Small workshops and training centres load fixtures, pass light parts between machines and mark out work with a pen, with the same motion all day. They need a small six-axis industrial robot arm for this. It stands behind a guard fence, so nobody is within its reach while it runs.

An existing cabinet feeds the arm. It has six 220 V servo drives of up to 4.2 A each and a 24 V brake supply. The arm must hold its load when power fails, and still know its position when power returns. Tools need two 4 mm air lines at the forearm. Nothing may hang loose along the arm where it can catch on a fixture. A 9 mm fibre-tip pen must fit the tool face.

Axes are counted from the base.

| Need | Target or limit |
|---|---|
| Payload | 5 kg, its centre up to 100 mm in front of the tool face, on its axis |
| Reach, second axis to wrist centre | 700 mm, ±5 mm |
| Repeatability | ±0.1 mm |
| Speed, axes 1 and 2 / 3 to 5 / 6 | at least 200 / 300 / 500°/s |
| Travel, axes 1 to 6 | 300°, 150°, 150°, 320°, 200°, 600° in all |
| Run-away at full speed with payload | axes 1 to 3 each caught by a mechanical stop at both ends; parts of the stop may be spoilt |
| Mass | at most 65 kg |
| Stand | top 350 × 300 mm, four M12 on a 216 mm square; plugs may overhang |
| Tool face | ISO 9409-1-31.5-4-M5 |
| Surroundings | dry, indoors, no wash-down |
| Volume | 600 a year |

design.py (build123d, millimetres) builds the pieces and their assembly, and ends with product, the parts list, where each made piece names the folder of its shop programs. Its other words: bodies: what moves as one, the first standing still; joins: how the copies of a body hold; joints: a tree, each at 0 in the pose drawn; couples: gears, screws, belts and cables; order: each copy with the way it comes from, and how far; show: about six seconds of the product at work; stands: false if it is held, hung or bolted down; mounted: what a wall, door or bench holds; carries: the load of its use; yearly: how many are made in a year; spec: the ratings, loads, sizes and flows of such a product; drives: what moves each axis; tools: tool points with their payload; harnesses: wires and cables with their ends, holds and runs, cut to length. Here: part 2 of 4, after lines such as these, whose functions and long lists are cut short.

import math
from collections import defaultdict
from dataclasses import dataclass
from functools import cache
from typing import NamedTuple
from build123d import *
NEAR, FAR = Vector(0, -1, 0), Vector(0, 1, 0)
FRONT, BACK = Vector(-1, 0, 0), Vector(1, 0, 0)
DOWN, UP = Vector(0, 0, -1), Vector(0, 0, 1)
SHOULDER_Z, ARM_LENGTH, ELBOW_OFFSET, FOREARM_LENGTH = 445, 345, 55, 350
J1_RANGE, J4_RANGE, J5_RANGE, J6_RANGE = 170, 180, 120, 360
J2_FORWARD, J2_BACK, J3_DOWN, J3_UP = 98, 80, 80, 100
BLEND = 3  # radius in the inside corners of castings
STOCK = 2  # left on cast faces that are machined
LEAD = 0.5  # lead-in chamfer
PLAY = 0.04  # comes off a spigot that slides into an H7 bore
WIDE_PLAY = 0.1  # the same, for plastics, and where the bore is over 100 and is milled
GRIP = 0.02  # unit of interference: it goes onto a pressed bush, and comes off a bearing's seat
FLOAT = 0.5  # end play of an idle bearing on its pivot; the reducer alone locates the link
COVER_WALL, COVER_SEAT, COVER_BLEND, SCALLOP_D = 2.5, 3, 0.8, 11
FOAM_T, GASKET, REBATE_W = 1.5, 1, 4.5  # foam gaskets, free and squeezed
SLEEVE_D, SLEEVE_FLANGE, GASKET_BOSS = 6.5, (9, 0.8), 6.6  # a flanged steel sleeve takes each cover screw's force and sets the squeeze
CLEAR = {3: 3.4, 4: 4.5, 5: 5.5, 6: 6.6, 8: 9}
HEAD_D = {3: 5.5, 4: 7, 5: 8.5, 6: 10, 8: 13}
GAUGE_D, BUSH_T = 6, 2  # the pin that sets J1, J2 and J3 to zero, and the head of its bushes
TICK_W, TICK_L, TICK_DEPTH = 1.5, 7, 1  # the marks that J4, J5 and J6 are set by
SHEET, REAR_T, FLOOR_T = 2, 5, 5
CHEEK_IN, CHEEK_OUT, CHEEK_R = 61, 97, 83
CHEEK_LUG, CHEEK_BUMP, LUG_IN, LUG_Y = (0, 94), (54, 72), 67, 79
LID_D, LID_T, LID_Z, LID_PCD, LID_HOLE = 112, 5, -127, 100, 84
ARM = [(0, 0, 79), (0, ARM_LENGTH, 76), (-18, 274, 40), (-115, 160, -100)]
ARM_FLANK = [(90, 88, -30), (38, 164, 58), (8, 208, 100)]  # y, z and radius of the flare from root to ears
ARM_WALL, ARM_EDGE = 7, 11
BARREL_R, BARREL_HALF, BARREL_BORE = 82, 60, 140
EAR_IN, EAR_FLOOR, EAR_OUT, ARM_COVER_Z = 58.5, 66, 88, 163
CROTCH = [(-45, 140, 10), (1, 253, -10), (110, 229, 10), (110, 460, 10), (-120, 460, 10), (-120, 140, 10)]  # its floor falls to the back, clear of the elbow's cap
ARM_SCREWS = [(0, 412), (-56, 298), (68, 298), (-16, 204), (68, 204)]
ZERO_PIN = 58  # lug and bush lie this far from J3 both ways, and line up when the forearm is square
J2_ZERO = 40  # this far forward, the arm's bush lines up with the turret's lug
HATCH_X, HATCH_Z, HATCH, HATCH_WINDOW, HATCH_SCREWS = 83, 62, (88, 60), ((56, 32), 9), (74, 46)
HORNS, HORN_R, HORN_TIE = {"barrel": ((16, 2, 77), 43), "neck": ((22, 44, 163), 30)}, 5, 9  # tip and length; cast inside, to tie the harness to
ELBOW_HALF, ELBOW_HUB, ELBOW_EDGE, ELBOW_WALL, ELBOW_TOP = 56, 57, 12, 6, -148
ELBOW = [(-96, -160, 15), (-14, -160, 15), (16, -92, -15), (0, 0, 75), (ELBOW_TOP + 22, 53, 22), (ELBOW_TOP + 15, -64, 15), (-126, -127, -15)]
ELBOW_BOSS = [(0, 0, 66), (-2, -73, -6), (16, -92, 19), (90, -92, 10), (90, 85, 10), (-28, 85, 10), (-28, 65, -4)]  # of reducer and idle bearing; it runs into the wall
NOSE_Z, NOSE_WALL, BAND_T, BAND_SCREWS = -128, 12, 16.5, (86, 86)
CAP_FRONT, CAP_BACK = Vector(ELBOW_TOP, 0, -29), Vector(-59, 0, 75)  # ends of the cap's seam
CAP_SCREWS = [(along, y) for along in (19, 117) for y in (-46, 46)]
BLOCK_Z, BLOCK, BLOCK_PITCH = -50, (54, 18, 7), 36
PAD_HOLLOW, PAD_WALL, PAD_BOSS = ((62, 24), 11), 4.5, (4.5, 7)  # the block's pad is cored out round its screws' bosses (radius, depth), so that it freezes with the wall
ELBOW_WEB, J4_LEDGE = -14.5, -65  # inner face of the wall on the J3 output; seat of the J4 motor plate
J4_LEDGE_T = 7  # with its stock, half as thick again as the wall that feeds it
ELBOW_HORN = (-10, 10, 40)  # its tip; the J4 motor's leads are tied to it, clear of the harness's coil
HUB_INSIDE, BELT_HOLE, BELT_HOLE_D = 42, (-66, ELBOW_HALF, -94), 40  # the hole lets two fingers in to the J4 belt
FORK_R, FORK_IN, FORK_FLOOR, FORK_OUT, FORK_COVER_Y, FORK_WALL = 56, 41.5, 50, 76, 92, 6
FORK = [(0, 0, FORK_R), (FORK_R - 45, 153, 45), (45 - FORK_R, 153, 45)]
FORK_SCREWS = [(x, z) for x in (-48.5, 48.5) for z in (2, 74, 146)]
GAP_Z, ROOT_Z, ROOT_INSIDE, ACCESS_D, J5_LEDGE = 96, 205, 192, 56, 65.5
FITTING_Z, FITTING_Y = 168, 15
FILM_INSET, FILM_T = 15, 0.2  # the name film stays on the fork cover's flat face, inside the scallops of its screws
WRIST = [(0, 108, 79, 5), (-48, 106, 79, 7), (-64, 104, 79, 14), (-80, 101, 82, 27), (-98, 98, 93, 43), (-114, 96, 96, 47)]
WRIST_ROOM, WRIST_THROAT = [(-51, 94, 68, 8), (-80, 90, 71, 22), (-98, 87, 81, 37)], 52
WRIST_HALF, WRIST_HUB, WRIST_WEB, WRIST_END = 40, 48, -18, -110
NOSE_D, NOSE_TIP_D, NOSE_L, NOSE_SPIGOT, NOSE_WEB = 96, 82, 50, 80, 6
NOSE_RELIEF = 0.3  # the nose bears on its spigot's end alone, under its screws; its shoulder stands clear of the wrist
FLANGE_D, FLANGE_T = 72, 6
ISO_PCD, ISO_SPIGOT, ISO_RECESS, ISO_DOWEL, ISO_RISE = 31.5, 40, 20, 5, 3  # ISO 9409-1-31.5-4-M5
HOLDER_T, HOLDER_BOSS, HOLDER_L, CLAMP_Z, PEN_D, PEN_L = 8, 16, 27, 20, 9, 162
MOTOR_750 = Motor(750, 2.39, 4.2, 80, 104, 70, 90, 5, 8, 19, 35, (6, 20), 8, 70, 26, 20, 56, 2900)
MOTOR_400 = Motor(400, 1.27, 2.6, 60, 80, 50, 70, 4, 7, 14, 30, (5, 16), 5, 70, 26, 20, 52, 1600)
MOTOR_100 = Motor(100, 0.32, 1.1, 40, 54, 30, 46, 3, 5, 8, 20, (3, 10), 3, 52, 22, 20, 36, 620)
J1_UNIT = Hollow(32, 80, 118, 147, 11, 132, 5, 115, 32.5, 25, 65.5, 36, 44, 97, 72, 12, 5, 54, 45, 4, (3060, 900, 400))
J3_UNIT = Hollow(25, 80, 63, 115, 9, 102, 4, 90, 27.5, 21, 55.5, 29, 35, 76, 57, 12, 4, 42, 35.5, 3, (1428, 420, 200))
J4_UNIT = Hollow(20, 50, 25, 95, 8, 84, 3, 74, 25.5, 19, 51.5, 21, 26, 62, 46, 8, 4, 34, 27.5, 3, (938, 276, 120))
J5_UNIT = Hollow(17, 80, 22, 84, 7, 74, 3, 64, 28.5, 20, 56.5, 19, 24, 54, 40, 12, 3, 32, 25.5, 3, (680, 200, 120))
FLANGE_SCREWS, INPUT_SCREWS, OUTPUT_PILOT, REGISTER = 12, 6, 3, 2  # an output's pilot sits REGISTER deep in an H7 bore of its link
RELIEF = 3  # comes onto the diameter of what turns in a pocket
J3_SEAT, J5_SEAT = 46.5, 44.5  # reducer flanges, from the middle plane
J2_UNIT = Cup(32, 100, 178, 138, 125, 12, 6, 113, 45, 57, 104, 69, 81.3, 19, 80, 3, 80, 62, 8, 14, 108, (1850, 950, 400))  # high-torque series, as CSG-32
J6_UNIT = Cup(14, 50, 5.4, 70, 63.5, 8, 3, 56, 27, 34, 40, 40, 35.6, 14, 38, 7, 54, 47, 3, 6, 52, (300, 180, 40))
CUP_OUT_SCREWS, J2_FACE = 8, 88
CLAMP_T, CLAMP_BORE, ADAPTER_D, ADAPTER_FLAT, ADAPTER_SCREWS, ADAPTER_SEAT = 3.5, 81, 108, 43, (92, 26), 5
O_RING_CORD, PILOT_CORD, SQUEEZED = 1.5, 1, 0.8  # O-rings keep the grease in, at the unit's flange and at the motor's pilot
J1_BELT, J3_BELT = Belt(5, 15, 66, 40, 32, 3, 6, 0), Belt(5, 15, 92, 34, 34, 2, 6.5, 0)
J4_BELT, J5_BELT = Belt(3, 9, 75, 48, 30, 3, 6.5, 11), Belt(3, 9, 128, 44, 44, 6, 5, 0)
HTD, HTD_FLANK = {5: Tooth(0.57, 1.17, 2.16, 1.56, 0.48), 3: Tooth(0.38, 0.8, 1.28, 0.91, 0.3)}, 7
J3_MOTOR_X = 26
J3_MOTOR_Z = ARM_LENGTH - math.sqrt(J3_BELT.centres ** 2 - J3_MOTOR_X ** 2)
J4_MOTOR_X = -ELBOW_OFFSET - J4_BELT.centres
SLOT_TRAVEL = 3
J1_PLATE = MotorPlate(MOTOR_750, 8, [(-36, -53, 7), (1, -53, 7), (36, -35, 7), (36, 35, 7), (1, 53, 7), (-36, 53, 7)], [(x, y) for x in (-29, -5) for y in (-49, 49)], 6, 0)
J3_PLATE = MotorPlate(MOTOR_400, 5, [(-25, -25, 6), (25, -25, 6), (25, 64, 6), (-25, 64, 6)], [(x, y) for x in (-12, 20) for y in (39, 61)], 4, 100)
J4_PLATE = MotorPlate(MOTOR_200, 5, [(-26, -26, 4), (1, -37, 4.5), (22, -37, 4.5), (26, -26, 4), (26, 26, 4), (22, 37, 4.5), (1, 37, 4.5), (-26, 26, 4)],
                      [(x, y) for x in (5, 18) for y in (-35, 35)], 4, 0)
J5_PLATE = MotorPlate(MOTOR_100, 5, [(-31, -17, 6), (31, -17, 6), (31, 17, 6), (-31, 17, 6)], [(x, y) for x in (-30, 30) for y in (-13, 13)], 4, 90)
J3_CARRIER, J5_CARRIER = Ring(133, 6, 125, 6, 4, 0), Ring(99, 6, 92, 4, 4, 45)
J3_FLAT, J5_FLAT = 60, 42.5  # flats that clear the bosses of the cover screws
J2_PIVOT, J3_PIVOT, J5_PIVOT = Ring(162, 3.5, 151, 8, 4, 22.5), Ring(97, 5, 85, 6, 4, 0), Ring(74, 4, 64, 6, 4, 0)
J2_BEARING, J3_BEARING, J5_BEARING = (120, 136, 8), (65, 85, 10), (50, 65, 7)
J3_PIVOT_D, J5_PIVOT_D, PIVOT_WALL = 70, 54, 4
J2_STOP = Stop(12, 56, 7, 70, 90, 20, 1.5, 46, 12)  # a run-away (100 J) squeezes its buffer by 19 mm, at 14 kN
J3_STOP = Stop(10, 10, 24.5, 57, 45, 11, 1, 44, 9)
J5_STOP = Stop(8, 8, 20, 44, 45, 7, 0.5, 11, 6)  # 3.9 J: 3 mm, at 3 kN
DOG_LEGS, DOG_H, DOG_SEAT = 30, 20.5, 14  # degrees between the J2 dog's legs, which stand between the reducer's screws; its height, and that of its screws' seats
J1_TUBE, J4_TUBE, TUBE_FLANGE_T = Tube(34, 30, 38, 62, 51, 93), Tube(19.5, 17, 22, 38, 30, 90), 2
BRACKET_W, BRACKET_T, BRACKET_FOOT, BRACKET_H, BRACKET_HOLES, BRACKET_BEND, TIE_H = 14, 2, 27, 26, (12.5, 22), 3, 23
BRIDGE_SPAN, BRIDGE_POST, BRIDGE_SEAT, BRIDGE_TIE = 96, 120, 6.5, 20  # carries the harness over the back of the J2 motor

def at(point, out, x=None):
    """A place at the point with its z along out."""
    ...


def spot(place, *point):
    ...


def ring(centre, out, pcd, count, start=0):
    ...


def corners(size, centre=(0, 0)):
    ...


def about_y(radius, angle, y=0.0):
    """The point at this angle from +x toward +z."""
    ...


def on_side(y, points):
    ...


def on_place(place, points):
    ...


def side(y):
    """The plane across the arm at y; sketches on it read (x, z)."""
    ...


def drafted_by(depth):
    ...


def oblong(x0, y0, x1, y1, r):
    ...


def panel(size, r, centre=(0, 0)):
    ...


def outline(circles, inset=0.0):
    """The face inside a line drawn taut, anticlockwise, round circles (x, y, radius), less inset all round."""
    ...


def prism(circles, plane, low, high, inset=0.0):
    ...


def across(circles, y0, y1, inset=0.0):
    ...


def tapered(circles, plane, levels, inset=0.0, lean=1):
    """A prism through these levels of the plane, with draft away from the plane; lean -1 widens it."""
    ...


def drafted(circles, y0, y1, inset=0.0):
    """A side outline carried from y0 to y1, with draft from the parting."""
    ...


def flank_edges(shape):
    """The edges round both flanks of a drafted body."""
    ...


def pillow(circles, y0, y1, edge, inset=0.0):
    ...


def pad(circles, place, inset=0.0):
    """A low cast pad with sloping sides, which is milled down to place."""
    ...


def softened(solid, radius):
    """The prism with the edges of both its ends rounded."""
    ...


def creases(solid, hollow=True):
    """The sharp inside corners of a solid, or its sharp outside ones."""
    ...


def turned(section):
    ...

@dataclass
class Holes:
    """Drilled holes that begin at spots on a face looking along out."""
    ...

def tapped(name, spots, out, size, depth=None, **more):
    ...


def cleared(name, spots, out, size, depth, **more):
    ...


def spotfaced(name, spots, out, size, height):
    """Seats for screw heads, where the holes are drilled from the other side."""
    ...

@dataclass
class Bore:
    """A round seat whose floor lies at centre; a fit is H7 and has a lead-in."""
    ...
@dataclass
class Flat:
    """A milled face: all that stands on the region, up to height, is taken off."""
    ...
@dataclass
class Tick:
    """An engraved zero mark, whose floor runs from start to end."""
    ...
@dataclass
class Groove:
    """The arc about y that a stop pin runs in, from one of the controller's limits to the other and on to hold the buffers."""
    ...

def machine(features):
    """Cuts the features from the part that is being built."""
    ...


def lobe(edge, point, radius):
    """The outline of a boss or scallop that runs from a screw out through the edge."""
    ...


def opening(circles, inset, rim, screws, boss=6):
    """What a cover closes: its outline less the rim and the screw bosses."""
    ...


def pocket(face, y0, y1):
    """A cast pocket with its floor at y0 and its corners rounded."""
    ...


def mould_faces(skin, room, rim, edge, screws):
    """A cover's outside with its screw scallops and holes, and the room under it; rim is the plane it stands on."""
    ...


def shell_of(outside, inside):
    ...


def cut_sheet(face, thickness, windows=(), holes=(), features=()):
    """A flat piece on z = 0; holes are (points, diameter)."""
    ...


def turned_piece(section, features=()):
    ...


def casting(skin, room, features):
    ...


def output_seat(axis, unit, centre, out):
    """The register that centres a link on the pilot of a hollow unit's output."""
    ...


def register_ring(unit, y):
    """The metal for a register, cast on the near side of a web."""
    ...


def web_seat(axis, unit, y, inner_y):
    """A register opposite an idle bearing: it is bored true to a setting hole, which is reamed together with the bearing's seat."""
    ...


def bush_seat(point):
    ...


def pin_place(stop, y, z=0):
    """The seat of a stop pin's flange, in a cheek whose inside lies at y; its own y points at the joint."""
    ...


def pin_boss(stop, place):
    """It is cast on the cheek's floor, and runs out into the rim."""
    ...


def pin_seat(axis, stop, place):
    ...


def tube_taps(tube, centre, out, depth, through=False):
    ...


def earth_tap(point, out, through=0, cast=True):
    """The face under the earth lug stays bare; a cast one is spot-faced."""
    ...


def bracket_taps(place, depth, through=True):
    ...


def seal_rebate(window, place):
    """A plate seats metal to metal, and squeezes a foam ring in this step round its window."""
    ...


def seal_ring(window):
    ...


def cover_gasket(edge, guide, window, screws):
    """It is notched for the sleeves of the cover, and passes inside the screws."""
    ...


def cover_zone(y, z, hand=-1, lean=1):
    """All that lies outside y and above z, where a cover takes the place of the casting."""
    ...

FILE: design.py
# ======== Upper arm
J3_MOTOR = at((J3_MOTOR_X, -EAR_FLOOR, J3_MOTOR_Z), NEAR)
ARM_BRACKET = at((18, EAR_FLOOR, 268), FAR)
ARM_EARTH = (3, EAR_FLOOR, 258)
J2_DOG, J3_PIN = at((0, -BARREL_HALF, 0), NEAR, about_y(1, J2_STOP.angle)), pin_place(J3_STOP, EAR_IN, ARM_LENGTH)
DOG_SPOTS = [Vector(J2_STOP.radius, 0, 0).rotate(Axis.Z, hand * DOG_LEGS / 2) for hand in (-1, 1)]
DOG_SOCKETS = [spot(J2_DOG, p.X, p.Y, -J2_STOP.seat - 0.5) for p in DOG_SPOTS]
ARM_BUSH = about_y(CHEEK_LUG[1], 90 - J2_ZERO, BUSH_T - BARREL_HALF)
HATCH_PLACE = at((HATCH_X, 0, HATCH_Z), BACK)


@cache
def arm_body(inset):
    """The upper arm with both covers on: its side outline, flared from the root to the ears."""
    right = [(BARREL_HALF - 20, -110, 20), *ARM_FLANK, (ARM_FLANK[-1][0] + ARM_FLANK[-1][2] - 20, 460, 20)]
    with BuildPart() as body:
        add(drafted(ARM, -120, 120, inset))
        add(prism(right + [(-y, z, r) for y, z, r in reversed(right)], Plane.YZ, -150, 150, inset), mode=Mode.INTERSECT)
        fillet(flank_edges(body), ARM_EDGE - inset)
    return body.part


def above(face, z):
    return (face & outline(oblong(-200, z, 200, 600, 2))).face()


ARM_COVER_EDGE = above(outline(ARM, drafted_by(EAR_OUT)), ARM_COVER_Z + 0.5)


def arm_opening(boss=6):
    return above(opening(ARM, drafted_by(EAR_OUT), 6, ARM_SCREWS, boss), ARM_COVER_Z + 6)


@cache
def arm_skin():
    with BuildPart() as skin:
        add(arm_body(0))
        add([cover_zone(EAR_OUT + STOCK, ARM_COVER_Z + STOCK, hand, -1) for hand in (-1, 1)], mode=Mode.SUBTRACT)
        add(drafted([(0, 0, BARREL_R)], -BARREL_HALF - STOCK, BARREL_HALF - 1))
        add(drafted(panel((16, HATCH[1] + 4), 3, (HATCH_X + STOCK - 8, HATCH_Z)), -HATCH[0] / 2 - 1, HATCH[0] / 2 + 1))
        add(drafted([(-ZERO_PIN, ARM_LENGTH + ZERO_PIN, 11), (-61, ARM_LENGTH + 26, 6), (-26, ARM_LENGTH + 61, 6)], -EAR_IN + 5, -EAR_IN - 15))
        fillet([e for e in creases(skin.solid()) if (e @ 0.5).Z > ARM_LENGTH], BLEND - 1)
    return skin.part


def crotch(grow=0.0):
    """The gap between the ears, in which the elbow swings."""
    return softened(across(CROTCH, -EAR_IN - grow, EAR_IN + grow, -grow), 4 + grow)


@cache
def arm_room():
    seat_y = J2_UNIT.front - J2_FACE
    with BuildPart() as room:
        add(arm_body(ARM_WALL))
        add(crotch(ARM_WALL), mode=Mode.SUBTRACT)
        add(across(oblong(-100, 252, 100, 450, 2), -120, 120), mode=Mode.SUBTRACT)
        add(across(oblong(-100, ARM_COVER_Z - 6, 100, 300, 2), -120, -EAR_IN), mode=Mode.SUBTRACT)
        add(across(oblong(-100, ARM_COVER_Z - 6, 100, 300, 2), EAR_OUT - 14, 120), mode=Mode.SUBTRACT)
        add([across([(0, 0, BARREL_R + 2)], *span) for span in ((-70, seat_y + STOCK), (45, 70))], mode=Mode.SUBTRACT)
        add(across([(0, 0, BARREL_R - 9)], seat_y + STOCK, 45))
        add(across([(0, 0, J2_UNIT.body / 2 - STOCK)], -80, 0))
        add(across([(0, 0, BARREL_BORE / 2 - STOCK)], 0, 80))
        add([pocket(arm_opening(), hand * (EAR_FLOOR + STOCK), hand * 110) for hand in (-1, 1)])
        add(pin_boss(J3_STOP, J3_PIN), mode=Mode.SUBTRACT)
        add(across([(ARM_BUSH.X, ARM_BUSH.Z, 14)], -70, -45), mode=Mode.SUBTRACT)
        add([at(tip, FAR) * turned([(0, 0), (2 * HORN_R, 0, 1.5), (2 * HORN_R, length + 2), (0, length + 2)]) for tip, length in HORNS.values()], mode=Mode.SUBTRACT)
        add([prism([(*p, 7)], Plane(HATCH_PLACE), -14, 0) for p in corners(HATCH_SCREWS)], mode=Mode.SUBTRACT)
        add(across(panel((MOTOR_400.frame + 5, MOTOR_400.frame + 5), 6, (J3_MOTOR_X, J3_MOTOR_Z)), -80, -40))
        add(crotch())
    return room.part


def flatted(d, half, angle=0):
    """A disc with two flats."""
    with BuildSketch() as disc:
        Circle(d / 2)
        Rectangle(2 * half, d + 2, rotation=angle, mode=Mode.INTERSECT)
        fillet(disc.vertices().filter_by(lambda v: min(abs(v.X), abs(v.Y)) > 1), 9)
    return disc.sketch.face()


def flange_ring(flange, centre, out):
    return ring(centre, out, flange.pcd, flange.n, flange.start)


J2_PIVOT_Y = BARREL_HALF - J2_PIVOT.thickness
EAR_T, ROOT_T = EAR_FLOOR - EAR_IN, BARREL_HALF + J2_UNIT.front - J2_FACE + STOCK
ARM_MOTOR_TAPS = tapped("J3 motor plate screws", on_place(J3_MOTOR, J3_PLATE.slots), NEAR, 4, 9)
ARM_CUTS = [
    *[Flat("cover seat", side(out.Y * EAR_OUT) * outline(oblong(-95, ARM_COVER_Z, 95, 435, 11)), out, 13) for out in (NEAR, FAR)],
    Bore("root face", (0, -BARREL_HALF, 0), NEAR, 2 * BARREL_R + 2, 3, open_d=J2_UNIT.body - 2 * STOCK),
    *[Bore("dog socket", p, NEAR, J2_STOP.d, J2_STOP.seat + 0.5, True) for p in DOG_SOCKETS],
    tapped("dog screws", DOG_SOCKETS, NEAR, 5, ROOT_T - J2_STOP.seat, through=True),
    bush_seat(ARM_BUSH),
    Flat("carrier seat", side(-EAR_FLOOR) * Pos(0, ARM_LENGTH) * flatted(J3_CARRIER.od + 0.8, J3_FLAT + 0.6, 90), NEAR, 4.5),
    Flat("J3 motor seat", J3_MOTOR * outline(oblong(-34, -32.5, 34, 72, 7)), NEAR, 4.5),
    Bore("carrier bore", (0, 1 - EAR_IN, ARM_LENGTH), NEAR, J3_UNIT.od + 1, EAR_T + 1, True),
    tapped("J2 reducer screws", ring((0, -BARREL_HALF, 0), NEAR, J2_UNIT.pcd, J2_UNIT.n), NEAR, J2_UNIT.screw, ROOT_T, through=True),
    tapped("carrier screws", flange_ring(J3_CARRIER, (0, -EAR_FLOOR, ARM_LENGTH), NEAR), NEAR, J3_CARRIER.screw, EAR_T, through=True),
    ARM_MOTOR_TAPS,
    Holes("J3 zeroing hole", [Vector(-ZERO_PIN, -EAR_IN - 15, ARM_LENGTH + ZERO_PIN)], NEAR, GAUGE_D, 15, through=True, reamed=True),
    Bore("J2 pivot seat", (0, J2_PIVOT_Y, 0), FAR, 2 * BARREL_R + 2, 4, open_d=BARREL_BORE - 2 * STOCK),
    Bore("J2 pivot bore", (0, 44, 0), FAR, BARREL_BORE, J2_PIVOT_Y - 44, True, BARREL_BORE - 2 * STOCK),
    Bore("J2 reducer seat", (0, J2_UNIT.front - J2_FACE, 0), FAR, BARREL_BORE - 1, 3, open_d=J2_UNIT.body - 2 * STOCK),
    Bore("J2 reducer bore", (0, -BARREL_HALF - STOCK - 1, 0), FAR, J2_UNIT.body, BARREL_HALF + STOCK + 1 + J2_UNIT.front - J2_FACE, True, J2_UNIT.body - 2 * STOCK),
    Flat("J3 pivot seat", side(EAR_FLOOR) * outline([(0, ARM_LENGTH, J3_PIVOT.od / 2 + 0.8), (18, 264, 9), (44, 264, 9)]), FAR, J3_STOP.seat - EAR_T + STOCK + 1),
    Bore("J3 pivot bore", (0, EAR_IN - 1, ARM_LENGTH), FAR, J3_PIVOT_D, EAR_T + 1, True, line_bored=True),
    tapped("J2 pivot screws", flange_ring(J2_PIVOT, (0, J2_PIVOT_Y, 0), FAR), FAR, J2_PIVOT.screw, 8),
    tapped("J3 pivot screws", flange_ring(J3_PIVOT, (0, EAR_FLOOR, ARM_LENGTH), FAR), FAR, J3_PIVOT.screw, EAR_T, through=True),
    *pin_seat("J3", J3_STOP, J3_PIN),
    bracket_taps(ARM_BRACKET, EAR_T + 2), earth_tap(ARM_EARTH, FAR),
    *[tapped("cover screws", on_side(out.Y * EAR_OUT, ARM_SCREWS), out, 4) for out in (NEAR, FAR)],
    Flat("hatch face", HATCH_PLACE * outline(panel((HATCH[0] + 20, HATCH[1] + 16), 9)), BACK, 7),
    Flat("hatch window", HATCH_PLACE * Pos(0, 0, -15) * outline(panel(*HATCH_WINDOW)), BACK, 15),
    seal_rebate(panel(*HATCH_WINDOW), HATCH_PLACE),
    tapped("hatch screws", on_place(HATCH_PLACE, corners(HATCH_SCREWS)), BACK, 4, 8),
]


def make_upper_arm():
    return casting(arm_skin(), arm_room(), ARM_CUTS)


@cache
def arm_cover_faces():
    y, z = EAR_OUT + GASKET, ARM_COVER_Z + 0.5
    skin, room = arm_body(0) & cover_zone(y, z), arm_body(COVER_WALL) & cover_zone(y - 1, z + COVER_WALL)
    return mould_faces(skin, room, side(-y), outline(ARM), ARM_SCREWS)


def make_belt_cover():
    return shell_of(*arm_cover_faces())


def make_cable_cover():
    with BuildPart() as cover:
        mirror(make_belt_cover(), Plane.XZ)
    return cover.part


def make_arm_gasket():
    return cover_gasket(ARM_COVER_EDGE, outline(ARM), arm_opening(GASKET_BOSS), ARM_SCREWS)


def make_hatch():
    return cut_sheet(outline(panel(HATCH, 5)), SHEET, holes=[(corners(HATCH_SCREWS), CLEAR[4])])


def make_hatch_gasket():
    return seal_ring(panel(*HATCH_WINDOW))


# ======== Elbow
SEAM = (CAP_BACK - CAP_FRONT).normalized()
CAP_PLANE = Plane(CAP_FRONT, x_dir=SEAM, z_dir=(-SEAM.Z, 0, SEAM.X))
CAP_SIDES = outline(panel((700, 2 * ELBOW_HALF), 2))
J3_FACE = J3_UNIT.out_z - J3_SEAT
J4_SEAT, J4_TICK = Vector(-ELBOW_OFFSET, 0, NOSE_Z), FORK_R - TICK_DEPTH
J4_MOTOR = at((J4_MOTOR_X, 0, J4_LEDGE + J4_PLATE.thickness), DOWN)
ELBOW_BRACKET, ELBOW_EARTH = at((-3, ELBOW_WEB, -20), FAR, about_y(1, 60)), (0, ELBOW_WEB, 17)
BLOCK_PLACE = at((ELBOW_TOP - 1, 0, BLOCK_Z), FRONT)
BLOCK_OUTLINE = [(x, 0, BLOCK[1] / 2) for x in (-BLOCK_PITCH / 2, BLOCK_PITCH / 2)]
ZERO_BUSH = Vector(-ZERO_PIN, BUSH_T - ELBOW_HUB, -ZERO_PIN)


@cache
def elbow_body(inset):
    return pillow(ELBOW, inset - ELBOW_HALF, ELBOW_HALF - inset, ELBOW_EDGE - inset, inset)


def cap_section(inset):
    return CAP_PLANE.to_local_coords((elbow_body(inset) & (CAP_PLANE * outline(panel((400, 400), 2)))).face())


@cache
def elbow_skin():
    low, high = [spot(CAP_PLANE.location, x, 0, STOCK - 3) for x in (-60, 220)]
    with BuildPart() as skin:
        add(elbow_body(0))
        add(drafted([(low.X, NOSE_Z - STOCK + 3, 4), (120, NOSE_Z - STOCK + 3, 4), (120, high.Z, 4), (high.X, high.Z, 4), (low.X, low.Z, 4)], -70, 70), mode=Mode.INTERSECT)
        add(drafted([(0, 0, 72)], 0, ELBOW_HUB + 3))
        add(drafted([(0, 0, 72), (-73, -38, -8), (ZERO_BUSH.X, ZERO_BUSH.Z, 14), (-38, -73, -8)], -ELBOW_HUB - 3, 0))
        fillet(creases(skin.solid()), BLEND)
        add(pad(BLOCK_OUTLINE, BLOCK_PLACE, -2))
        fillet(creases(skin.solid()), BLEND - 1)
    return skin.part


@cache
def elbow_room():
    with BuildPart() as room:
        add(elbow_body(ELBOW_WALL))
        split(bisect_by=Plane.XY.offset(NOSE_Z + NOSE_WALL))
        add(softened(across(ELBOW_BOSS, -70, ELBOW_WEB + STOCK), 5), mode=Mode.SUBTRACT)  # cup round the J3 reducer
        add(softened(across(ELBOW_BOSS, HUB_INSIDE, 70), 3), mode=Mode.SUBTRACT)  # boss of the idle bearing
        add(softened(across([(*ELBOW_HORN[::2], HORN_R)], ELBOW_WEB - HORN_R, ELBOW_HORN[1]), 2), mode=Mode.SUBTRACT)
        add(across([(ZERO_BUSH.X, ZERO_BUSH.Z, 10), (-40, -40, 10)], -70, -44), mode=Mode.SUBTRACT)
        add(softened(prism(panel(*PAD_HOLLOW), Plane(BLOCK_PLACE), -2 * ELBOW_WALL, -PAD_WALL), BLEND))
        add([prism([(x, y, PAD_BOSS[0])], Plane(BLOCK_PLACE), -PAD_BOSS[1], 0) for x, y, _ in BLOCK_OUTLINE], mode=Mode.SUBTRACT)
        for hand in (-1, 1):  # ledges for the motor plate
            add(across(oblong(-111, J4_LEDGE - J4_LEDGE_T, -82, J4_LEDGE + STOCK, 3), hand * 29, hand * 60), mode=Mode.SUBTRACT)
        add([prism([(x, y, 6), (x, math.copysign(60, y), 8)], CAP_PLANE, -14, 10) for x, y in CAP_SCREWS], mode=Mode.SUBTRACT)
        add(softened(across([(0, 0, 60)], -80, J3_FACE - STOCK), BLEND))
        add(register_ring(J3_UNIT, J3_FACE), mode=Mode.SUBTRACT)
        add(across([(0, 0, 38)], 30, 80))
        add(prism([(-ELBOW_OFFSET, 0, J4_UNIT.body / 2 - STOCK)], Plane.XY, NOSE_Z - 20, NOSE_Z + 20))
    return room.part


ELBOW_MOTOR_TAPS = tapped("J4 motor plate screws", on_place(J4_MOTOR * Pos(0, 0, J4_PLATE.thickness), J4_PLATE.slots), UP, 4, J4_LEDGE_T, through=True)

ELBOW_CUTS = [
    Flat("nose", Plane.XY.offset(NOSE_Z) * outline(panel((130, 130), 5, (-ELBOW_OFFSET, 0))), DOWN),
    Bore("J4 reducer bore", J4_SEAT + UP * (NOSE_WALL + 1), DOWN, J4_UNIT.body, NOSE_WALL + 1, True, J4_UNIT.body - 2 * STOCK),
    tapped("J4 reducer screws", ring(J4_SEAT, DOWN, J4_UNIT.pcd, FLANGE_SCREWS), DOWN, J4_UNIT.screw, 9),
    tapped("band screws", on_place(Pos(J4_SEAT), corners(BAND_SCREWS)), DOWN, 4, 8),
    *[Flat("hub face", side(out.Y * ELBOW_HUB) * outline(panel((156, 156), 5)), out, 4) for out in (NEAR, FAR)],
    *web_seat("J3", J3_UNIT, J3_FACE, ELBOW_WEB),
    bush_seat(ZERO_BUSH),
    Bore("bearing seat", (0, ELBOW_HUB - J3_BEARING[2], 0), FAR, J3_BEARING[1] - 1.5 * GRIP, J3_BEARING[2], True, 76),
    Bore("bearing shoulder", (0, HUB_INSIDE - 1, 0), FAR, J3_BEARING[1] - 5, 7, open_d=76),
    Bore("way to the belt", Vector(BELT_HOLE) + NEAR * (ELBOW_WALL + 3), FAR, BELT_HOLE_D, ELBOW_WALL + 3, True),
    Bore("screw seat", (0, ELBOW_WEB, 0), FAR, 68, 3),
    Groove("J3 stop groove", ELBOW_HUB, FAR, J3_STOP, J3_STOP.angle + 90 - J3_DOWN, J3_STOP.angle + 90 + J3_UP),
    cleared("J3 output screws", ring((0, ELBOW_WEB, 0), FAR, J3_UNIT.out_pcd, J3_UNIT.out_n), FAR, J3_UNIT.out_screw, ELBOW_WEB - J3_FACE),
    bracket_taps(ELBOW_BRACKET, ELBOW_WEB - J3_FACE), earth_tap(ELBOW_EARTH, FAR, ELBOW_WEB - J3_FACE, cast=False),
    Flat("J4 motor ledges", Plane.XY.offset(J4_LEDGE) * outline(oblong(-113, -42, -81, 42, 4.5)), UP, 3),
    ELBOW_MOTOR_TAPS,
    Flat("block pad", BLOCK_PLACE * outline(panel((BLOCK[0] + 24, BLOCK[1] + 14), 9)), FRONT, 3),
    tapped("block screws", on_place(BLOCK_PLACE, [c[:2] for c in BLOCK_OUTLINE]), FRONT, 4, PAD_BOSS[1], through=True),
    Tick("J4 zero mark", J4_SEAT + FRONT * J4_TICK + DOWN, J4_SEAT + FRONT * J4_TICK + UP * TICK_L, FRONT, 3),
    Flat("cap face", CAP_PLANE * outline(oblong(-10, -62, 150, 62, 5)), CAP_PLANE.z_dir),
    tapped("cap screws", on_place(CAP_PLANE.location, CAP_SCREWS), CAP_PLANE.z_dir, 4),
]


def make_elbow_housing():
    return casting(elbow_skin(), elbow_room(), ELBOW_CUTS)


@cache
def elbow_cap_faces():
    halves = []
    for inset, start in ((0, GASKET), (COVER_WALL, 0)):
        with BuildPart() as body:
            add(drafted(ELBOW, -70, 70, inset))
            add(tapered(panel((700, 2 * ELBOW_HALF), 20), CAP_PLANE.offset(-250), (0, 350), inset - drafted_by(250)), mode=Mode.INTERSECT)
            fillet(flank_edges(body), ELBOW_EDGE - inset)
            split(bisect_by=CAP_PLANE.offset(start))
        halves.append(CAP_PLANE.offset(GASKET).to_local_coords(body.part.solid()))
    return mould_faces(*halves, Plane.XY, CAP_SIDES, CAP_SCREWS)


def make_elbow_cap():
    return shell_of(*elbow_cap_faces())


def make_cap_gasket():
    window = cap_section(ELBOW_WALL) - [outline(lobe(CAP_SIDES, p, GASKET_BOSS)) for p in CAP_SCREWS]
    return cover_gasket(cap_section(0), CAP_SIDES, window, CAP_SCREWS)


BLOCK_SEAT = 3
BLOCK_CUTS = [
    cleared("screws", [Vector(x, 0, BLOCK_SEAT) for x, _, _ in BLOCK_OUTLINE], UP, 4, BLOCK_SEAT, spotface=(8, BLOCK[2] - BLOCK_SEAT)),
    tapped("thread for a valve or a hose clip", [Vector(0, 0, BLOCK[2])], UP, 5, BLOCK[2], through=True),
]


def make_elbow_block():
    return cut_sheet(outline(BLOCK_OUTLINE), BLOCK[2], features=BLOCK_CUTS)


BAND_OUTLINE, BAND_SEAT = panel((2 * ELBOW_HALF - 1, 2 * ELBOW_HALF), ELBOW_EDGE), 10
BAND_CUTS = [
    Bore("room for the reducer", (0, 0, -0.5), UP, J4_UNIT.od + 1, BAND_T + 0.5),
    cleared("screws", on_place(Pos(0, 0, BAND_SEAT), corners(BAND_SCREWS)), UP, 4, BAND_SEAT, spotface=(8, BAND_T - BAND_SEAT)),
    Tick("J4 zero mark", (-J4_TICK, 0, -1), (-J4_TICK, 0, BAND_T + 1), FRONT),
]


def make_j4_band():
    return cut_sheet(outline(BAND_OUTLINE), BAND_T, features=BAND_CUTS)


ZERO_BUSH_SECTION = [(GAUGE_D, -5.5), (10 + 2 * GRIP, -5.5, LEAD), (10 + 2 * GRIP, 0), (20, 0), (20, BUSH_T, 0.3), (GAUGE_D, BUSH_T)]


def make_zeroing_bush():
    return turned_piece(ZERO_BUSH_SECTION)


# ======== Forearm
J5_MOTOR = at((0, -J5_LEDGE, J5_BELT.centres), NEAR)
J4_FACE, ROOT_BOSS_Z, ROOT_BOSS_D = ROOT_Z - REGISTER, ROOT_INSIDE - STOCK, 72
FORK_BRACKET, FORK_EARTH = at((5, FORK_FLOOR, 70), FAR), (-26, FORK_FLOOR, 99)
ROOT_BRACKET = at((-5, FORK_FLOOR, 166), FAR, FRONT)
FITTING_X, FORK_TICK = -FORK_R - 1, drafted_by(FORK_IN) - J4_TICK
FITTING_PLACE = at((FITTING_X, 0, FITTING_Z), FRONT)
FORK_T, J5_PIN = FORK_FLOOR - FORK_IN, pin_place(J5_STOP, FORK_IN)
GAP = [(-82, -82, 8), (82, -82, 8), (82, GAP_Z + 36, 8), (49, GAP_Z + 10, -10), (-49, GAP_Z + 10, -10), (-82, GAP_Z + 36, 8)]


def fork_opening(boss=5.3):
    return opening(FORK, drafted_by(FORK_OUT), 4.5, FORK_SCREWS, boss)


@cache
def root_body(inset):
    """The square root of the forearm, which flares into the cheeks."""
    right = [(54, 120, 20), (44, 140, 30), (ELBOW_HALF + 30, 194, -30), (ELBOW_HALF - 20, 250, 20)]
    with BuildPart() as body:
        add(drafted(oblong(-FORK_R, 122, FORK_R, 245, 20), -90, 90, inset))
        add(prism(right + [(-y, z, r) for y, z, r in reversed(right)], Plane.YZ, -80, 80, inset), mode=Mode.INTERSECT)
        fillet(flank_edges(body), ELBOW_EDGE - inset)
    return body.part


@cache
def forearm_skin():
    with BuildPart() as skin:
        add(root_body(0))
        add(drafted(oblong(-80, 0, 80, ROOT_Z + STOCK + 1, 4), -90, 90), mode=Mode.INTERSECT)
        add(drafted(FORK, -FORK_OUT - STOCK, FORK_OUT + STOCK))
        fillet(creases(skin.solid()), 2 * BLEND)
        add(pad([(y, 0, 12) for y in (-FITTING_Y, FITTING_Y)], FITTING_PLACE))
        fillet(creases(skin.solid()), BLEND - 1)
    return skin.part


@cache
def forearm_room():
    inside = FORK_R - FORK_WALL - 1
    with BuildPart() as room:
        add(softened(across(oblong(-inside, GAP_Z + FORK_WALL, inside, ROOT_Z - FORK_WALL - STOCK, 8), -48, 43), 5))
        add(softened(prism([(0, 0, ROOT_BOSS_D / 2)], Plane.XY, ROOT_BOSS_Z, ROOT_Z), BLEND), mode=Mode.SUBTRACT)
        add(softened(across([(-39, 111, 8), (39, 111, 8), (11, 153, 36), (-11, 153, 36)], 8 - J5_LEDGE, -38), 3))
        add(across([(-32, 112, 8), (32, 112, 8), (20, 162, 20), (-2, 178, 8), (-17, 162, -7), (-32, 147, 8)], 30, 60))
        add([pocket(fork_opening(), hand * (FORK_FLOOR + STOCK), hand * 95) for hand in (-1, 1)])
        add(pin_boss(J5_STOP, J5_PIN), mode=Mode.SUBTRACT)
        add(across(oblong(-60, GAP_Z, 60, 210, 3), -J5_LEDGE - STOCK, 8 - J5_LEDGE), mode=Mode.SUBTRACT)  # ledge for the motor plate
        add(across(oblong(-60, GAP_Z, 60, GAP_Z + FORK_WALL + 1, 1), -J5_LEDGE, -45), mode=Mode.SUBTRACT)
        add(across(panel((MOTOR_100.frame + 4, MOTOR_100.frame + 5), 5, (0, J5_BELT.centres)), -80, -40))
        add(softened(across(GAP, -FORK_IN, FORK_IN), 4))
    return room.part


FOREARM_MOTOR_TAPS = tapped("J5 motor plate screws", on_place(J5_MOTOR, J5_PLATE.slots), NEAR, 4, 8, through=True)
FOREARM_CUTS = [
    *[Flat("cover face", side(out.Y * FORK_OUT) * outline(oblong(-60, -60, 60, 204, 5)), out) for out in (NEAR, FAR)],
    Flat("carrier seat", side(-FORK_FLOOR) * flatted(J5_CARRIER.od + 0.8, J5_FLAT + 0.5), NEAR, 4.5),
    Flat("J5 motor seat", J5_MOTOR * outline(panel((78, 52), 7)), NEAR, 3),
    Bore("carrier bore", (0, 1 - FORK_IN, 0), NEAR, J5_UNIT.od + 0.5, FORK_T + 1, True),
    tapped("carrier screws", flange_ring(J5_CARRIER, (0, -FORK_FLOOR, 0), NEAR), NEAR, J5_CARRIER.screw, FORK_T, through=True),
    FOREARM_MOTOR_TAPS,
    Flat("pivot seat", side(FORK_FLOOR) * outline([(0, 0, J5_PIVOT.od / 2 + 0.5)]), FAR, J5_STOP.seat - FORK_T + STOCK + 1),
    Flat("bracket seat", side(FORK_FLOOR) * outline(oblong(0, 61, 37, 79, 7)), FAR, 3),
    Flat("bracket seat", side(FORK_FLOOR) * outline(oblong(-37, 157, 0, 175, 7)), FAR, 3),
    Bore("pivot bore", (0, FORK_IN - 1, 0), FAR, J5_PIVOT_D, FORK_T + 1, True, line_bored=True),
    tapped("pivot screws", flange_ring(J5_PIVOT, (0, FORK_FLOOR, 0), FAR), FAR, J5_PIVOT.screw, FORK_T, through=True),
    *pin_seat("J5", J5_STOP, J5_PIN),
    bracket_taps(FORK_BRACKET, FORK_T), bracket_taps(ROOT_BRACKET, 7), earth_tap(FORK_EARTH, FAR),
    *[tapped("cover screws", on_side(out.Y * FORK_OUT, FORK_SCREWS), out, 4) for out in (NEAR, FAR)],
    Flat("root face", Plane.XY.offset(ROOT_Z) * outline(panel((124, 124), 5)), UP),
    *output_seat("J4", J4_UNIT, (0, 0, J4_FACE), UP),
    Bore("room for the tap", (0, 0, J4_FACE - 2), UP, J4_TUBE.pcd + 5, 2, open_d=J4_UNIT.shaft + RELIEF),
    Bore("cable tube seat", (0, 0, ROOT_BOSS_Z - 1), UP, J4_TUBE.spigot, J4_FACE - ROOT_BOSS_Z - 1, True),
    tube_taps(J4_TUBE, (0, 0, J4_FACE - 2), UP, J4_FACE - 2 - ROOT_BOSS_Z, True),
    Bore("way for the driver", (0, 0, GAP_Z + FORK_WALL + 1), DOWN, ACCESS_D, FORK_WALL + 1, True),
    Holes("seat of the cable tube's flange", [Vector(0, 0, ROOT_INSIDE)], DOWN, J4_TUBE.spigot, 0, through=True, spotface=(J4_TUBE.flange + 2, STOCK + 1)),
    spotfaced("J4 output screws", ring((0, 0, ROOT_INSIDE), DOWN, J4_UNIT.out_pcd, J4_UNIT.out_n), DOWN, J4_UNIT.out_screw, 3),
    cleared("holes for those screws", ring((0, 0, J4_FACE), UP, J4_UNIT.out_pcd, J4_UNIT.out_n), UP, J4_UNIT.out_screw, J4_FACE - ROOT_INSIDE + STOCK),
    Flat("fitting pad", FITTING_PLACE * outline(panel((80, 40), 9)), FRONT, 3),
    tapped("air fittings", [Vector(FITTING_X, y, FITTING_Z) for y in (-FITTING_Y, FITTING_Y)], FRONT, 10, 8, through=True),
    Tick("J4 zero mark", (-J4_TICK, 0, ROOT_Z + 1), (-J4_TICK, 0, ROOT_Z - TICK_L), FRONT),
    Tick("J5 zero mark", (FORK_TICK, 1 - FORK_IN, 0), (FORK_TICK, -FORK_IN - TICK_L, 0), FRONT),
]


def make_forearm():
    return casting(forearm_skin(), forearm_room(), FOREARM_CUTS)


@cache
def fork_cover_faces():
    halves = []
    for inset, start in ((0, FORK_OUT + GASKET), (COVER_WALL, FORK_OUT)):
        with BuildPart() as body:
            add(drafted(FORK, inset - FORK_COVER_Y, -start, inset))
            fillet(body.faces().sort_by(Axis.Y)[0].edges(), 9 - inset)
        halves.append(body.part)
    return mould_faces(*halves, side(-FORK_OUT - GASKET), outline(FORK), FORK_SCREWS)


def make_fork_cover():
    return shell_of(*fork_cover_faces())


def make_fork_gasket():
    return cover_gasket(outline(FORK, drafted_by(FORK_OUT)), outline(FORK), fork_opening(GASKET_BOSS), FORK_SCREWS)


def make_name_film():
    return cut_sheet(outline(FORK, FILM_INSET), FILM_T)


# ======== Wrist
J5_FACE = J5_UNIT.out_z - J5_SEAT
J6_FACE = WRIST_END - NOSE_L
WRIST_BRACKET, WRIST_EARTH = at((-BRACKET_FOOT / 2, WRIST_WEB, 7), FAR), (0, WRIST_WEB, -7)
WRIST_TICK = drafted_by(WRIST_HALF) + TICK_DEPTH - WRIST[0][1] / 2


def wrist_section(z, depth, width, corner):
    x, y = depth / 2, width / 2
    with BuildSketch(Plane.XY.offset(z)) as section:
        Polygon((x, 0), (x - drafted_by(y), y), (drafted_by(y) - x, y), (-x, 0), (drafted_by(y) - x, -y), (x - drafted_by(y), -y), align=None)
        fillet(section.vertices().filter_by(lambda v: abs(v.Y) > 1), corner)
    return section.sketch.face()


@cache
def wrist_skin():
    sections = [wrist_section(*row) for row in WRIST]
    with BuildPart() as skin:
        loft(sections[:2])
        loft(sections[1:])
        revolve(sections[0].split(Plane.YZ), Axis((0, 0, 0), NEAR), 180)
        add(drafted(oblong(-70, WRIST_END - STOCK - 1, 70, 70, 4), -60, 60), mode=Mode.INTERSECT)
        add(drafted([(0, 0, WRIST_HUB)], -WRIST_HALF - STOCK, WRIST_HALF + STOCK))
    return skin.part


@cache
def wrist_room():
    with BuildPart() as room:
        add(softened(across([(0, 0, 48), (-24, -50, 22), (24, -50, 22)], WRIST_WEB + STOCK, WRIST_HALF - 10), 4))
        loft([wrist_section(*row) for row in WRIST_ROOM], ruled=True)
        add(prism([(0, 0, WRIST_THROAT / 2)], Plane.XY, WRIST_END - 20, WRIST_END + 20))
        add(prism(panel((MOTOR_100.frame + 4, MOTOR_100.frame + 4), 6), Plane.XY, -60, -42))
        add(prism([(0, 0, MOTOR_100.encoder_d / 2 + 1)], Plane.XY, -50, -23))
        add(softened(across([(0, 0, J5_UNIT.od / 2 - 1)], -70, J5_FACE - STOCK), BLEND))
        add(register_ring(J5_UNIT, J5_FACE), mode=Mode.SUBTRACT)
        add(across([(0, 0, 28)], 20, 60))
    return room.part


NOSE_SCREW_ANGLE = 180 / J6_UNIT.n
WRIST_CUTS = [
    Flat("nose face", Plane.XY.offset(WRIST_END) * outline(panel((104, 104), 5)), DOWN),
    Bore("nose register", (0, 0, WRIST_END + REGISTER), DOWN, NOSE_SPIGOT, REGISTER, True, WRIST_THROAT),
    Bore("way for the motor", (0, 0, -97), DOWN, MOTOR_100.corner + 1.5, 12, open_d=WRIST_THROAT),
    tapped("nose screws", ring((0, 0, WRIST_END + REGISTER), DOWN, J6_UNIT.pcd, J6_UNIT.n, NOSE_SCREW_ANGLE), DOWN, 3),
    *[Flat("hub face", side(out.Y * WRIST_HALF) * outline([(0, 0, WRIST_HUB + 3)]), out, 4) for out in (NEAR, FAR)],
    Bore("J5 flange relief", (0, -33.5, 0), NEAR, J5_UNIT.od + RELIEF, 9, open_d=J5_UNIT.od - 2),
    *web_seat("J5", J5_UNIT, J5_FACE, WRIST_WEB),
    Bore("bearing seat", (0, WRIST_HALF - J5_BEARING[2], 0), FAR, J5_BEARING[1] - 1.5 * GRIP, J5_BEARING[2], True, 56),
    Bore("screw seat", (0, WRIST_WEB, 0), FAR, J5_BEARING[1] - 4, 52),
    Groove("J5 stop groove", WRIST_HALF, FAR, J5_STOP, J5_STOP.angle - J5_RANGE, J5_STOP.angle + J5_RANGE),
    cleared("J5 output screws", ring((0, J5_FACE, 0), NEAR, J5_UNIT.out_pcd, J5_UNIT.out_n), NEAR, J5_UNIT.out_screw, WRIST_WEB - J5_FACE + STOCK),
    bracket_taps(WRIST_BRACKET, WRIST_WEB - J5_FACE), earth_tap(WRIST_EARTH, FAR, WRIST_WEB - J5_FACE, cast=False),
    Tick("J5 zero mark", (WRIST_TICK, -WRIST_HALF, 0), (WRIST_TICK, 2 * TICK_L - WRIST_HALF, 0), FRONT),
]


def make_wrist_body():
    return casting(wrist_skin(), wrist_room(), WRIST_CUTS)


def pilot_seat(d, z):
    """The corners of a pilot's bore, with the step for its O-ring."""
    step_d, floor = d + 2.8 * PILOT_CORD, z - SQUEEZED * PILOT_CORD
    return [(step_d, z), (step_d, floor), (d, floor)]


# The nose carries the J6 reducer in front of its web and the motor behind; z = 0 is its tip.
NOSE_SECTION = [(FLANGE_D + 1, 0), (NOSE_TIP_D, 0, 1), (NOSE_D, NOSE_L - NOSE_RELIEF), (NOSE_SPIGOT - PLAY, NOSE_L - NOSE_RELIEF), (NOSE_SPIGOT - PLAY, NOSE_L + REGISTER, LEAD),
                (MOTOR_100.corner + 1.5, NOSE_L + REGISTER, LEAD), (MOTOR_100.corner + 1.5, J6_UNIT.motor_z), *pilot_seat(MOTOR_100.pilot, J6_UNIT.motor_z),
                (MOTOR_100.pilot, J6_UNIT.back), (J6_UNIT.od, J6_UNIT.back), (J6_UNIT.od, 3, LEAD), (FLANGE_D + 1, 3)]
NOSE_SCREW_Z = J6_UNIT.back + 4
NOSE_CUTS = [
    spotfaced("screws to the wrist", ring((0, 0, NOSE_SCREW_Z), DOWN, J6_UNIT.pcd, J6_UNIT.n, NOSE_SCREW_ANGLE), DOWN, 3, NOSE_SCREW_Z - J6_UNIT.back),
    cleared("holes for those screws", ring((0, 0, NOSE_L + REGISTER), UP, J6_UNIT.pcd, J6_UNIT.n, NOSE_SCREW_ANGLE), UP, 3, NOSE_L + REGISTER - NOSE_SCREW_Z),
    tapped("J6 reducer screws", ring((0, 0, NOSE_L + REGISTER), UP, J6_UNIT.pcd, J6_UNIT.n), UP, J6_UNIT.screw, NOSE_L + REGISTER - J6_UNIT.back, through=True),
    tapped("J6 motor screws", ring((0, 0, J6_UNIT.motor_z), UP, MOTOR_100.pcd, 4, 45), UP, MOTOR_100.screw, NOSE_WEB, through=True),
    Tick("J6 zero mark", (NOSE_TIP_D / 2 + 1, 0, TICK_DEPTH), (FLANGE_D / 2, 0, TICK_DEPTH), DOWN),
]


def make_wrist_nose():
    return turned_piece(NOSE_SECTION, NOSE_CUTS)


# Tool flange and pen holder: z runs outward from the face that each is screwed to.
TOOL_Z = FLANGE_T + ISO_RISE
FLANGE_SECTION = [(0, 0), (J6_UNIT.out_d, 0), (J6_UNIT.out_d, -REGISTER, LEAD), (FLANGE_D, -REGISTER, LEAD), (FLANGE_D, FLANGE_T, LEAD), (ISO_SPIGOT - GRIP, FLANGE_T),
                  (ISO_SPIGOT - GRIP, TOOL_Z, LEAD), (ISO_RECESS, TOOL_Z, LEAD), (ISO_RECESS, TOOL_Z - 5), (0, TOOL_Z - 5)]
FLANGE_SEAT = 3
FLANGE_CUTS = [
    cleared("J6 output screws", ring((0, 0, FLANGE_SEAT), UP, J6_UNIT.out_pcd, CUP_OUT_SCREWS), UP, J6_UNIT.out_screw, FLANGE_SEAT, spotface=(6, FLANGE_T - FLANGE_SEAT)),
    tapped("tool screws", ring((0, 0, TOOL_Z), UP, ISO_PCD, 4, 45), UP, 5, TOOL_Z, through=True),
    Holes("tool dowel", [Vector(ISO_PCD / 2, 0, TOOL_Z)], UP, ISO_DOWEL, TOOL_Z, through=True, reamed=True),
    Tick("J6 zero mark", (FLANGE_D / 2 + 1, 0, FLANGE_T - TICK_DEPTH), (FLANGE_D / 2 - TICK_L, 0, FLANGE_T - TICK_DEPTH), UP),
]


def make_tool_flange():
    return turned_piece(FLANGE_SECTION, FLANGE_CUTS)


HOLDER_FACE = HOLDER_T - ISO_RISE
HOLDER_SECTION = [(PEN_D, 0), (ISO_SPIGOT, 0), (ISO_SPIGOT, 0.2 - ISO_RISE, LEAD), (FLANGE_D, 0.2 - ISO_RISE, LEAD), (FLANGE_D, HOLDER_FACE, LEAD),
                  (HOLDER_BOSS, HOLDER_FACE), (HOLDER_BOSS, HOLDER_L - ISO_RISE, LEAD), (PEN_D, HOLDER_L - ISO_RISE)]
CLAMP_SPOTS = [(out, out * (HOLDER_BOSS / 2) + UP * (CLAMP_Z - ISO_RISE)) for out in (FRONT, FAR)]
HOLDER_CUTS = [
    cleared("tool screws", ring((0, 0, HOLDER_FACE), UP, ISO_PCD, 4), UP, 5, HOLDER_FACE),
    *[tapped("pen clamp screw", [p], out, 3, 4.5, through=True) for out, p in CLAMP_SPOTS],
]


def make_pen_holder():
    return turned_piece(HOLDER_SECTION, HOLDER_CUTS)


def make_pen():
    return turned_piece([(0, 0), (PEN_D - 0.1, 0, LEAD), (PEN_D - 0.1, PEN_L - 26), (1, PEN_L), (0, PEN_L)])


# ======== Joint parts that the maker turns and cuts
def carrier_section(unit, flange, fit_d, reach):
    """z = 0 is the seat in the link; the reducer is screwed to the end at -reach."""
    spigot = fit_d - (WIDE_PLAY if fit_d > 100 else PLAY)
    return [(unit.body, -reach, LEAD), (spigot, -reach, LEAD), (spigot, 0), (flange.od, 0), (flange.od, flange.thickness, LEAD), (unit.body, flange.thickness, LEAD)]


def flange_holes(flange, **more):
    return cleared("flange screws", flange_ring(flange, (0, 0, flange.thickness), UP), UP, flange.screw, flange.thickness, **more)


def flats(half, thickness, d, angle=90):
    """Two flats on a flange that stands on z = 0."""
    reach = math.ceil(math.sqrt((d / 2) ** 2 - half ** 2)) + 8
    return [Flat("flat", Rot(0, 0, angle + turn) * Pos(0, 0, -0.5) * outline(oblong(half, -reach, half + 18, reach, 7)), UP, thickness + 0.5) for turn in (0, 180)]


def carrier_cuts(unit, flange, reach, flat, angle):
    return [tapped("reducer screws", ring((0, 0, flange.thickness), UP, unit.pcd, FLANGE_SCREWS, 15), UP, unit.screw, reach + flange.thickness, through=True),
            flange_holes(flange), *flats(flat, flange.thickness, flange.od, angle)]


J3_CARRIER_SECTION = carrier_section(J3_UNIT, J3_CARRIER, J3_UNIT.od + 1, EAR_FLOOR - J3_SEAT)
J3_CARRIER_CUTS = carrier_cuts(J3_UNIT, J3_CARRIER, EAR_FLOOR - J3_SEAT, J3_FLAT, 90)
J5_CARRIER_SECTION = carrier_section(J5_UNIT, J5_CARRIER, J5_UNIT.od + 0.5, FORK_FLOOR - J5_SEAT)
J5_CARRIER_CUTS = carrier_cuts(J5_UNIT, J5_CARRIER, FORK_FLOOR - J5_SEAT, J5_FLAT, 0)


def make_j3_carrier():
    return turned_piece(J3_CARRIER_SECTION, J3_CARRIER_CUTS)


def make_j5_carrier():
    return turned_piece(J5_CARRIER_SECTION, J5_CARRIER_CUTS)


def pivot_section(flange, fit_d, bearing, reach):
    """A hollow pivot; z = 0 is its seat in the fork, and the bearing begins at -reach."""
    journal, bore, end = bearing[0] - GRIP, bearing[0] - 2 * PIVOT_WALL, -reach - bearing[2]
    return [(bore, end, 2), (journal, end, LEAD), (journal, FLOAT - reach), (fit_d - PLAY, FLOAT - reach, 0.3), (fit_d - PLAY, 0), (flange.od, 0), (flange.od, flange.thickness, LEAD), (bore, flange.thickness, 3)]


J3_PIVOT_SECTION = pivot_section(J3_PIVOT, J3_PIVOT_D, J3_BEARING, EAR_FLOOR - ELBOW_HUB)
J5_PIVOT_SECTION = pivot_section(J5_PIVOT, J5_PIVOT_D, J5_BEARING, FORK_FLOOR - WRIST_HALF)
J2_SHOULDER, J2_PIVOT_BORE = CHEEK_IN + 1 - J2_PIVOT_Y, J2_BEARING[0] - 7
# This journal turns with the arm and must run true, so its spigot is finished to the measured bore of its arm.
J2_PIVOT_SECTION = [(J2_PIVOT_BORE, -3, 2), (BARREL_BORE - PLAY, -3, LEAD), (BARREL_BORE - PLAY, 0), (J2_PIVOT.od, 0), (J2_PIVOT.od, J2_PIVOT.thickness),
                    (J2_BEARING[0] + 5, J2_PIVOT.thickness), (J2_BEARING[0] + 5, J2_SHOULDER - FLOAT), (J2_BEARING[0] - GRIP, J2_SHOULDER - FLOAT),
                    (J2_BEARING[0] - GRIP, J2_SHOULDER + J2_BEARING[2], LEAD), (J2_PIVOT_BORE, J2_SHOULDER + J2_BEARING[2], 1)]
J2_PIVOT_CUTS, J3_PIVOT_CUTS, J5_PIVOT_CUTS = [flange_holes(J2_PIVOT, countersink=9)], [flange_holes(J3_PIVOT)], [flange_holes(J5_PIVOT)]


def make_j2_pivot():
    return turned_piece(J2_PIVOT_SECTION, J2_PIVOT_CUTS)


def make_j3_pivot():
    return turned_piece(J3_PIVOT_SECTION, J3_PIVOT_CUTS)


def make_j5_pivot():
    return turned_piece(J5_PIVOT_SECTION, J5_PIVOT_CUTS)


CLAMP_SPIGOT = REGISTER - 0.2
CLAMP_SECTION = [(CLAMP_BORE, -CLAMP_SPIGOT), (J2_UNIT.recess - PLAY, -CLAMP_SPIGOT, LEAD), (J2_UNIT.recess - PLAY, 0), (J2_UNIT.od, 0, LEAD),
                 (J2_UNIT.od, CLAMP_T, LEAD), *pilot_seat(CLAMP_BORE, CLAMP_T)]
CLAMP_CUTS = [
    cleared("J2 reducer screws", ring((0, 0, CLAMP_T), UP, J2_UNIT.pcd, J2_UNIT.n), UP, J2_UNIT.screw, CLAMP_T),
    tapped("adapter screws", on_place(Pos(0, 0, CLAMP_T), corners(ADAPTER_SCREWS)), UP, 5, CLAMP_T + CLAMP_SPIGOT, through=True),
]
ADAPTER_T = J2_UNIT.motor_z - J2_UNIT.back - CLAMP_T
ADAPTER_SECTION = [(MOTOR_750.pilot, -CLAMP_T), (CLAMP_BORE - PLAY, -CLAMP_T, LEAD), (CLAMP_BORE - PLAY, 0), (ADAPTER_D, 0, LEAD),
                   (ADAPTER_D, ADAPTER_T, LEAD), *pilot_seat(MOTOR_750.pilot, ADAPTER_T)]
ADAPTER_CUTS = [
    cleared("adapter screws", on_place(Pos(0, 0, ADAPTER_SEAT), corners(ADAPTER_SCREWS)), UP, 5, ADAPTER_SEAT, spotface=(9, ADAPTER_T - ADAPTER_SEAT)),
    tapped("motor screws", ring((0, 0, ADAPTER_T), UP, MOTOR_750.pcd, 4, 45), UP, MOTOR_750.screw, ADAPTER_T, through=True),
    tapped("bridge posts", ring((0, 0, BRIDGE_SEAT), UP, BRIDGE_SPAN, 2), UP, 4, BRIDGE_SEAT, through=True, spotface=(9, ADAPTER_T - BRIDGE_SEAT)),
    *flats(ADAPTER_FLAT, ADAPTER_T, ADAPTER_D),
]


def make_j2_clamp_ring():
    return turned_piece(CLAMP_SECTION, CLAMP_CUTS)


def make_j2_adapter():
    return turned_piece(ADAPTER_SECTION, ADAPTER_CUTS)


def tube_section(tube):
    """z = 0 is under the flange."""
    spigot = tube.spigot - WIDE_PLAY
    return [(tube.bore, -tube.length, LEAD), (tube.outside, -tube.length, LEAD), (tube.outside, -7), (spigot, -7, LEAD), (spigot, 0), (tube.flange, 0),
            (tube.flange, TUBE_FLANGE_T, LEAD), (tube.bore, TUBE_FLANGE_T, 3)]


def tube_holes(tube):
    return cleared("screws", ring((0, 0, TUBE_FLANGE_T), UP, tube.pcd, 2, 90), UP, 3, TUBE_FLANGE_T)


def make_j1_cable_tube():
    return turned_piece(tube_section(J1_TUBE), [tube_holes(J1_TUBE)])


def make_j4_cable_tube():
    return turned_piece(tube_section(J4_TUBE), [tube_holes(J4_TUBE)])


def pulley_d(belt, teeth):
    return round(2 * (belt.radius(teeth) - HTD[belt.pitch].land), 2)

def tooth_space(belt, teeth):
    """The groove on +x, as a line from rim to rim: a round root, two sloping flanks, and a radius at each tip."""
    form, rim = HTD[belt.pitch], pulley_d(belt, teeth) / 2
    along, normal = Vector(1, 0).rotate(Axis.Z, HTD_FLANK), Vector(0, 1).rotate(Axis.Z, HTD_FLANK)
    foot = Vector(rim - form.depth + form.root, 0) + normal * form.root
    rise = foot.dot(normal) + form.tip
    tip_centre = normal * rise + along * math.sqrt((rim - form.tip) ** 2 - rise ** 2)
    rays = -normal, (tip_centre.normalized() - normal).normalized(), tip_centre.normalized()
    with BuildLine() as space:
        ThreePointArc(*[tip_centre + ray * form.tip for ray in rays])
        Line(foot, tip_centre - normal * form.tip)
        mirror(about=Plane.XZ)
        ThreePointArc(foot, (rim - form.depth, 0), (foot.X, -foot.Y))
    return space.wire()


def pulley_grooves(belt, teeth, z):
    """Cuts the tooth spaces from the part that is being built."""
    line = tooth_space(belt, teeth)
    mouth = Wire.make_polygon([line @ 0, line @ 0 + BACK, line @ 1 + BACK, line @ 1], close=False)
    space = Solid.extrude(Face(Wire(line.edges() + mouth.edges())), UP * belt.face)
    add([Pos(0, 0, z) * Rot(0, 0, 360 * k / teeth) * space for k in range(teeth)], mode=Mode.SUBTRACT)


def pulley_section(unit, belt):
    """z = 0 is the end that slips over the reducer's input shaft."""
    od, length, seat = pulley_d(belt, belt.driven), belt.hub + belt.face, belt.recess + belt.web
    heads = unit.in_pcd + HEAD_D[unit.in_screw] + 1
    outside = [(unit.in_d + 4, 0), (unit.in_d + 4, belt.hub)] * (belt.hub > 0) + [(od, belt.hub), (od, length)]
    inside = [(heads, length), (heads, seat)] * (seat < length) + [(unit.bore, seat), (unit.bore, belt.recess), (unit.in_d, belt.recess)]
    return [(unit.in_d, 0, 0.3)] + outside + inside


def pulley_holes(unit, belt):
    return cleared("input screws", ring((0, 0, belt.recess + belt.web), UP, unit.in_pcd, INPUT_SCREWS), UP, unit.in_screw, belt.web)


def reducer_pulley(unit, belt):
    with BuildPart() as pulley:
        add(turned(pulley_section(unit, belt)))
        pulley_grooves(belt, belt.driven, belt.hub)
        machine([pulley_holes(unit, belt)])
    return pulley.part


def make_j1_pulley():
    return reducer_pulley(J1_UNIT, J1_BELT)


def make_j3_pulley():
    return reducer_pulley(J3_UNIT, J3_BELT)


def make_j4_pulley():
    return reducer_pulley(J4_UNIT, J4_BELT)


def make_j5_pulley():
    return reducer_pulley(J5_UNIT, J5_BELT)


def plate_taps(plate):
    return tapped("motor screws", ring((0, 0, plate.thickness), UP, plate.motor.pcd, 4, 45), UP, plate.motor.screw, plate.thickness, through=True)


def motor_plate(plate):
    with BuildSketch() as blank:
        add(outline(plate.outline))
        Circle(plate.motor.pilot / 2 + 0.15, mode=Mode.SUBTRACT)
        with Locations(*plate.slots):
            SlotCenterToCenter(SLOT_TRAVEL, CLEAR[plate.screw], rotation=plate.slot_angle, mode=Mode.SUBTRACT)
    return cut_sheet(blank.sketch.face(), plate.thickness, features=[plate_taps(plate)])


def make_j1_motor_plate():
    return motor_plate(J1_PLATE)


def make_j3_motor_plate():
    return motor_plate(J3_PLATE)


def make_j4_motor_plate():
    return motor_plate(J4_PLATE)


def make_j5_motor_plate():
    return motor_plate(J5_PLATE)


LID_CUTS = [cleared("screws", ring((0, 0, LID_T), UP, LID_PCD, 4, 45), UP, 4, LID_T, countersink=9)]


def make_deck_lid():
    return cut_sheet(outline([(0, 0, LID_D / 2)]), LID_T, features=LID_CUTS)


def make_lid_gasket():
    return seal_ring([(0, 0, LID_HOLE / 2)])
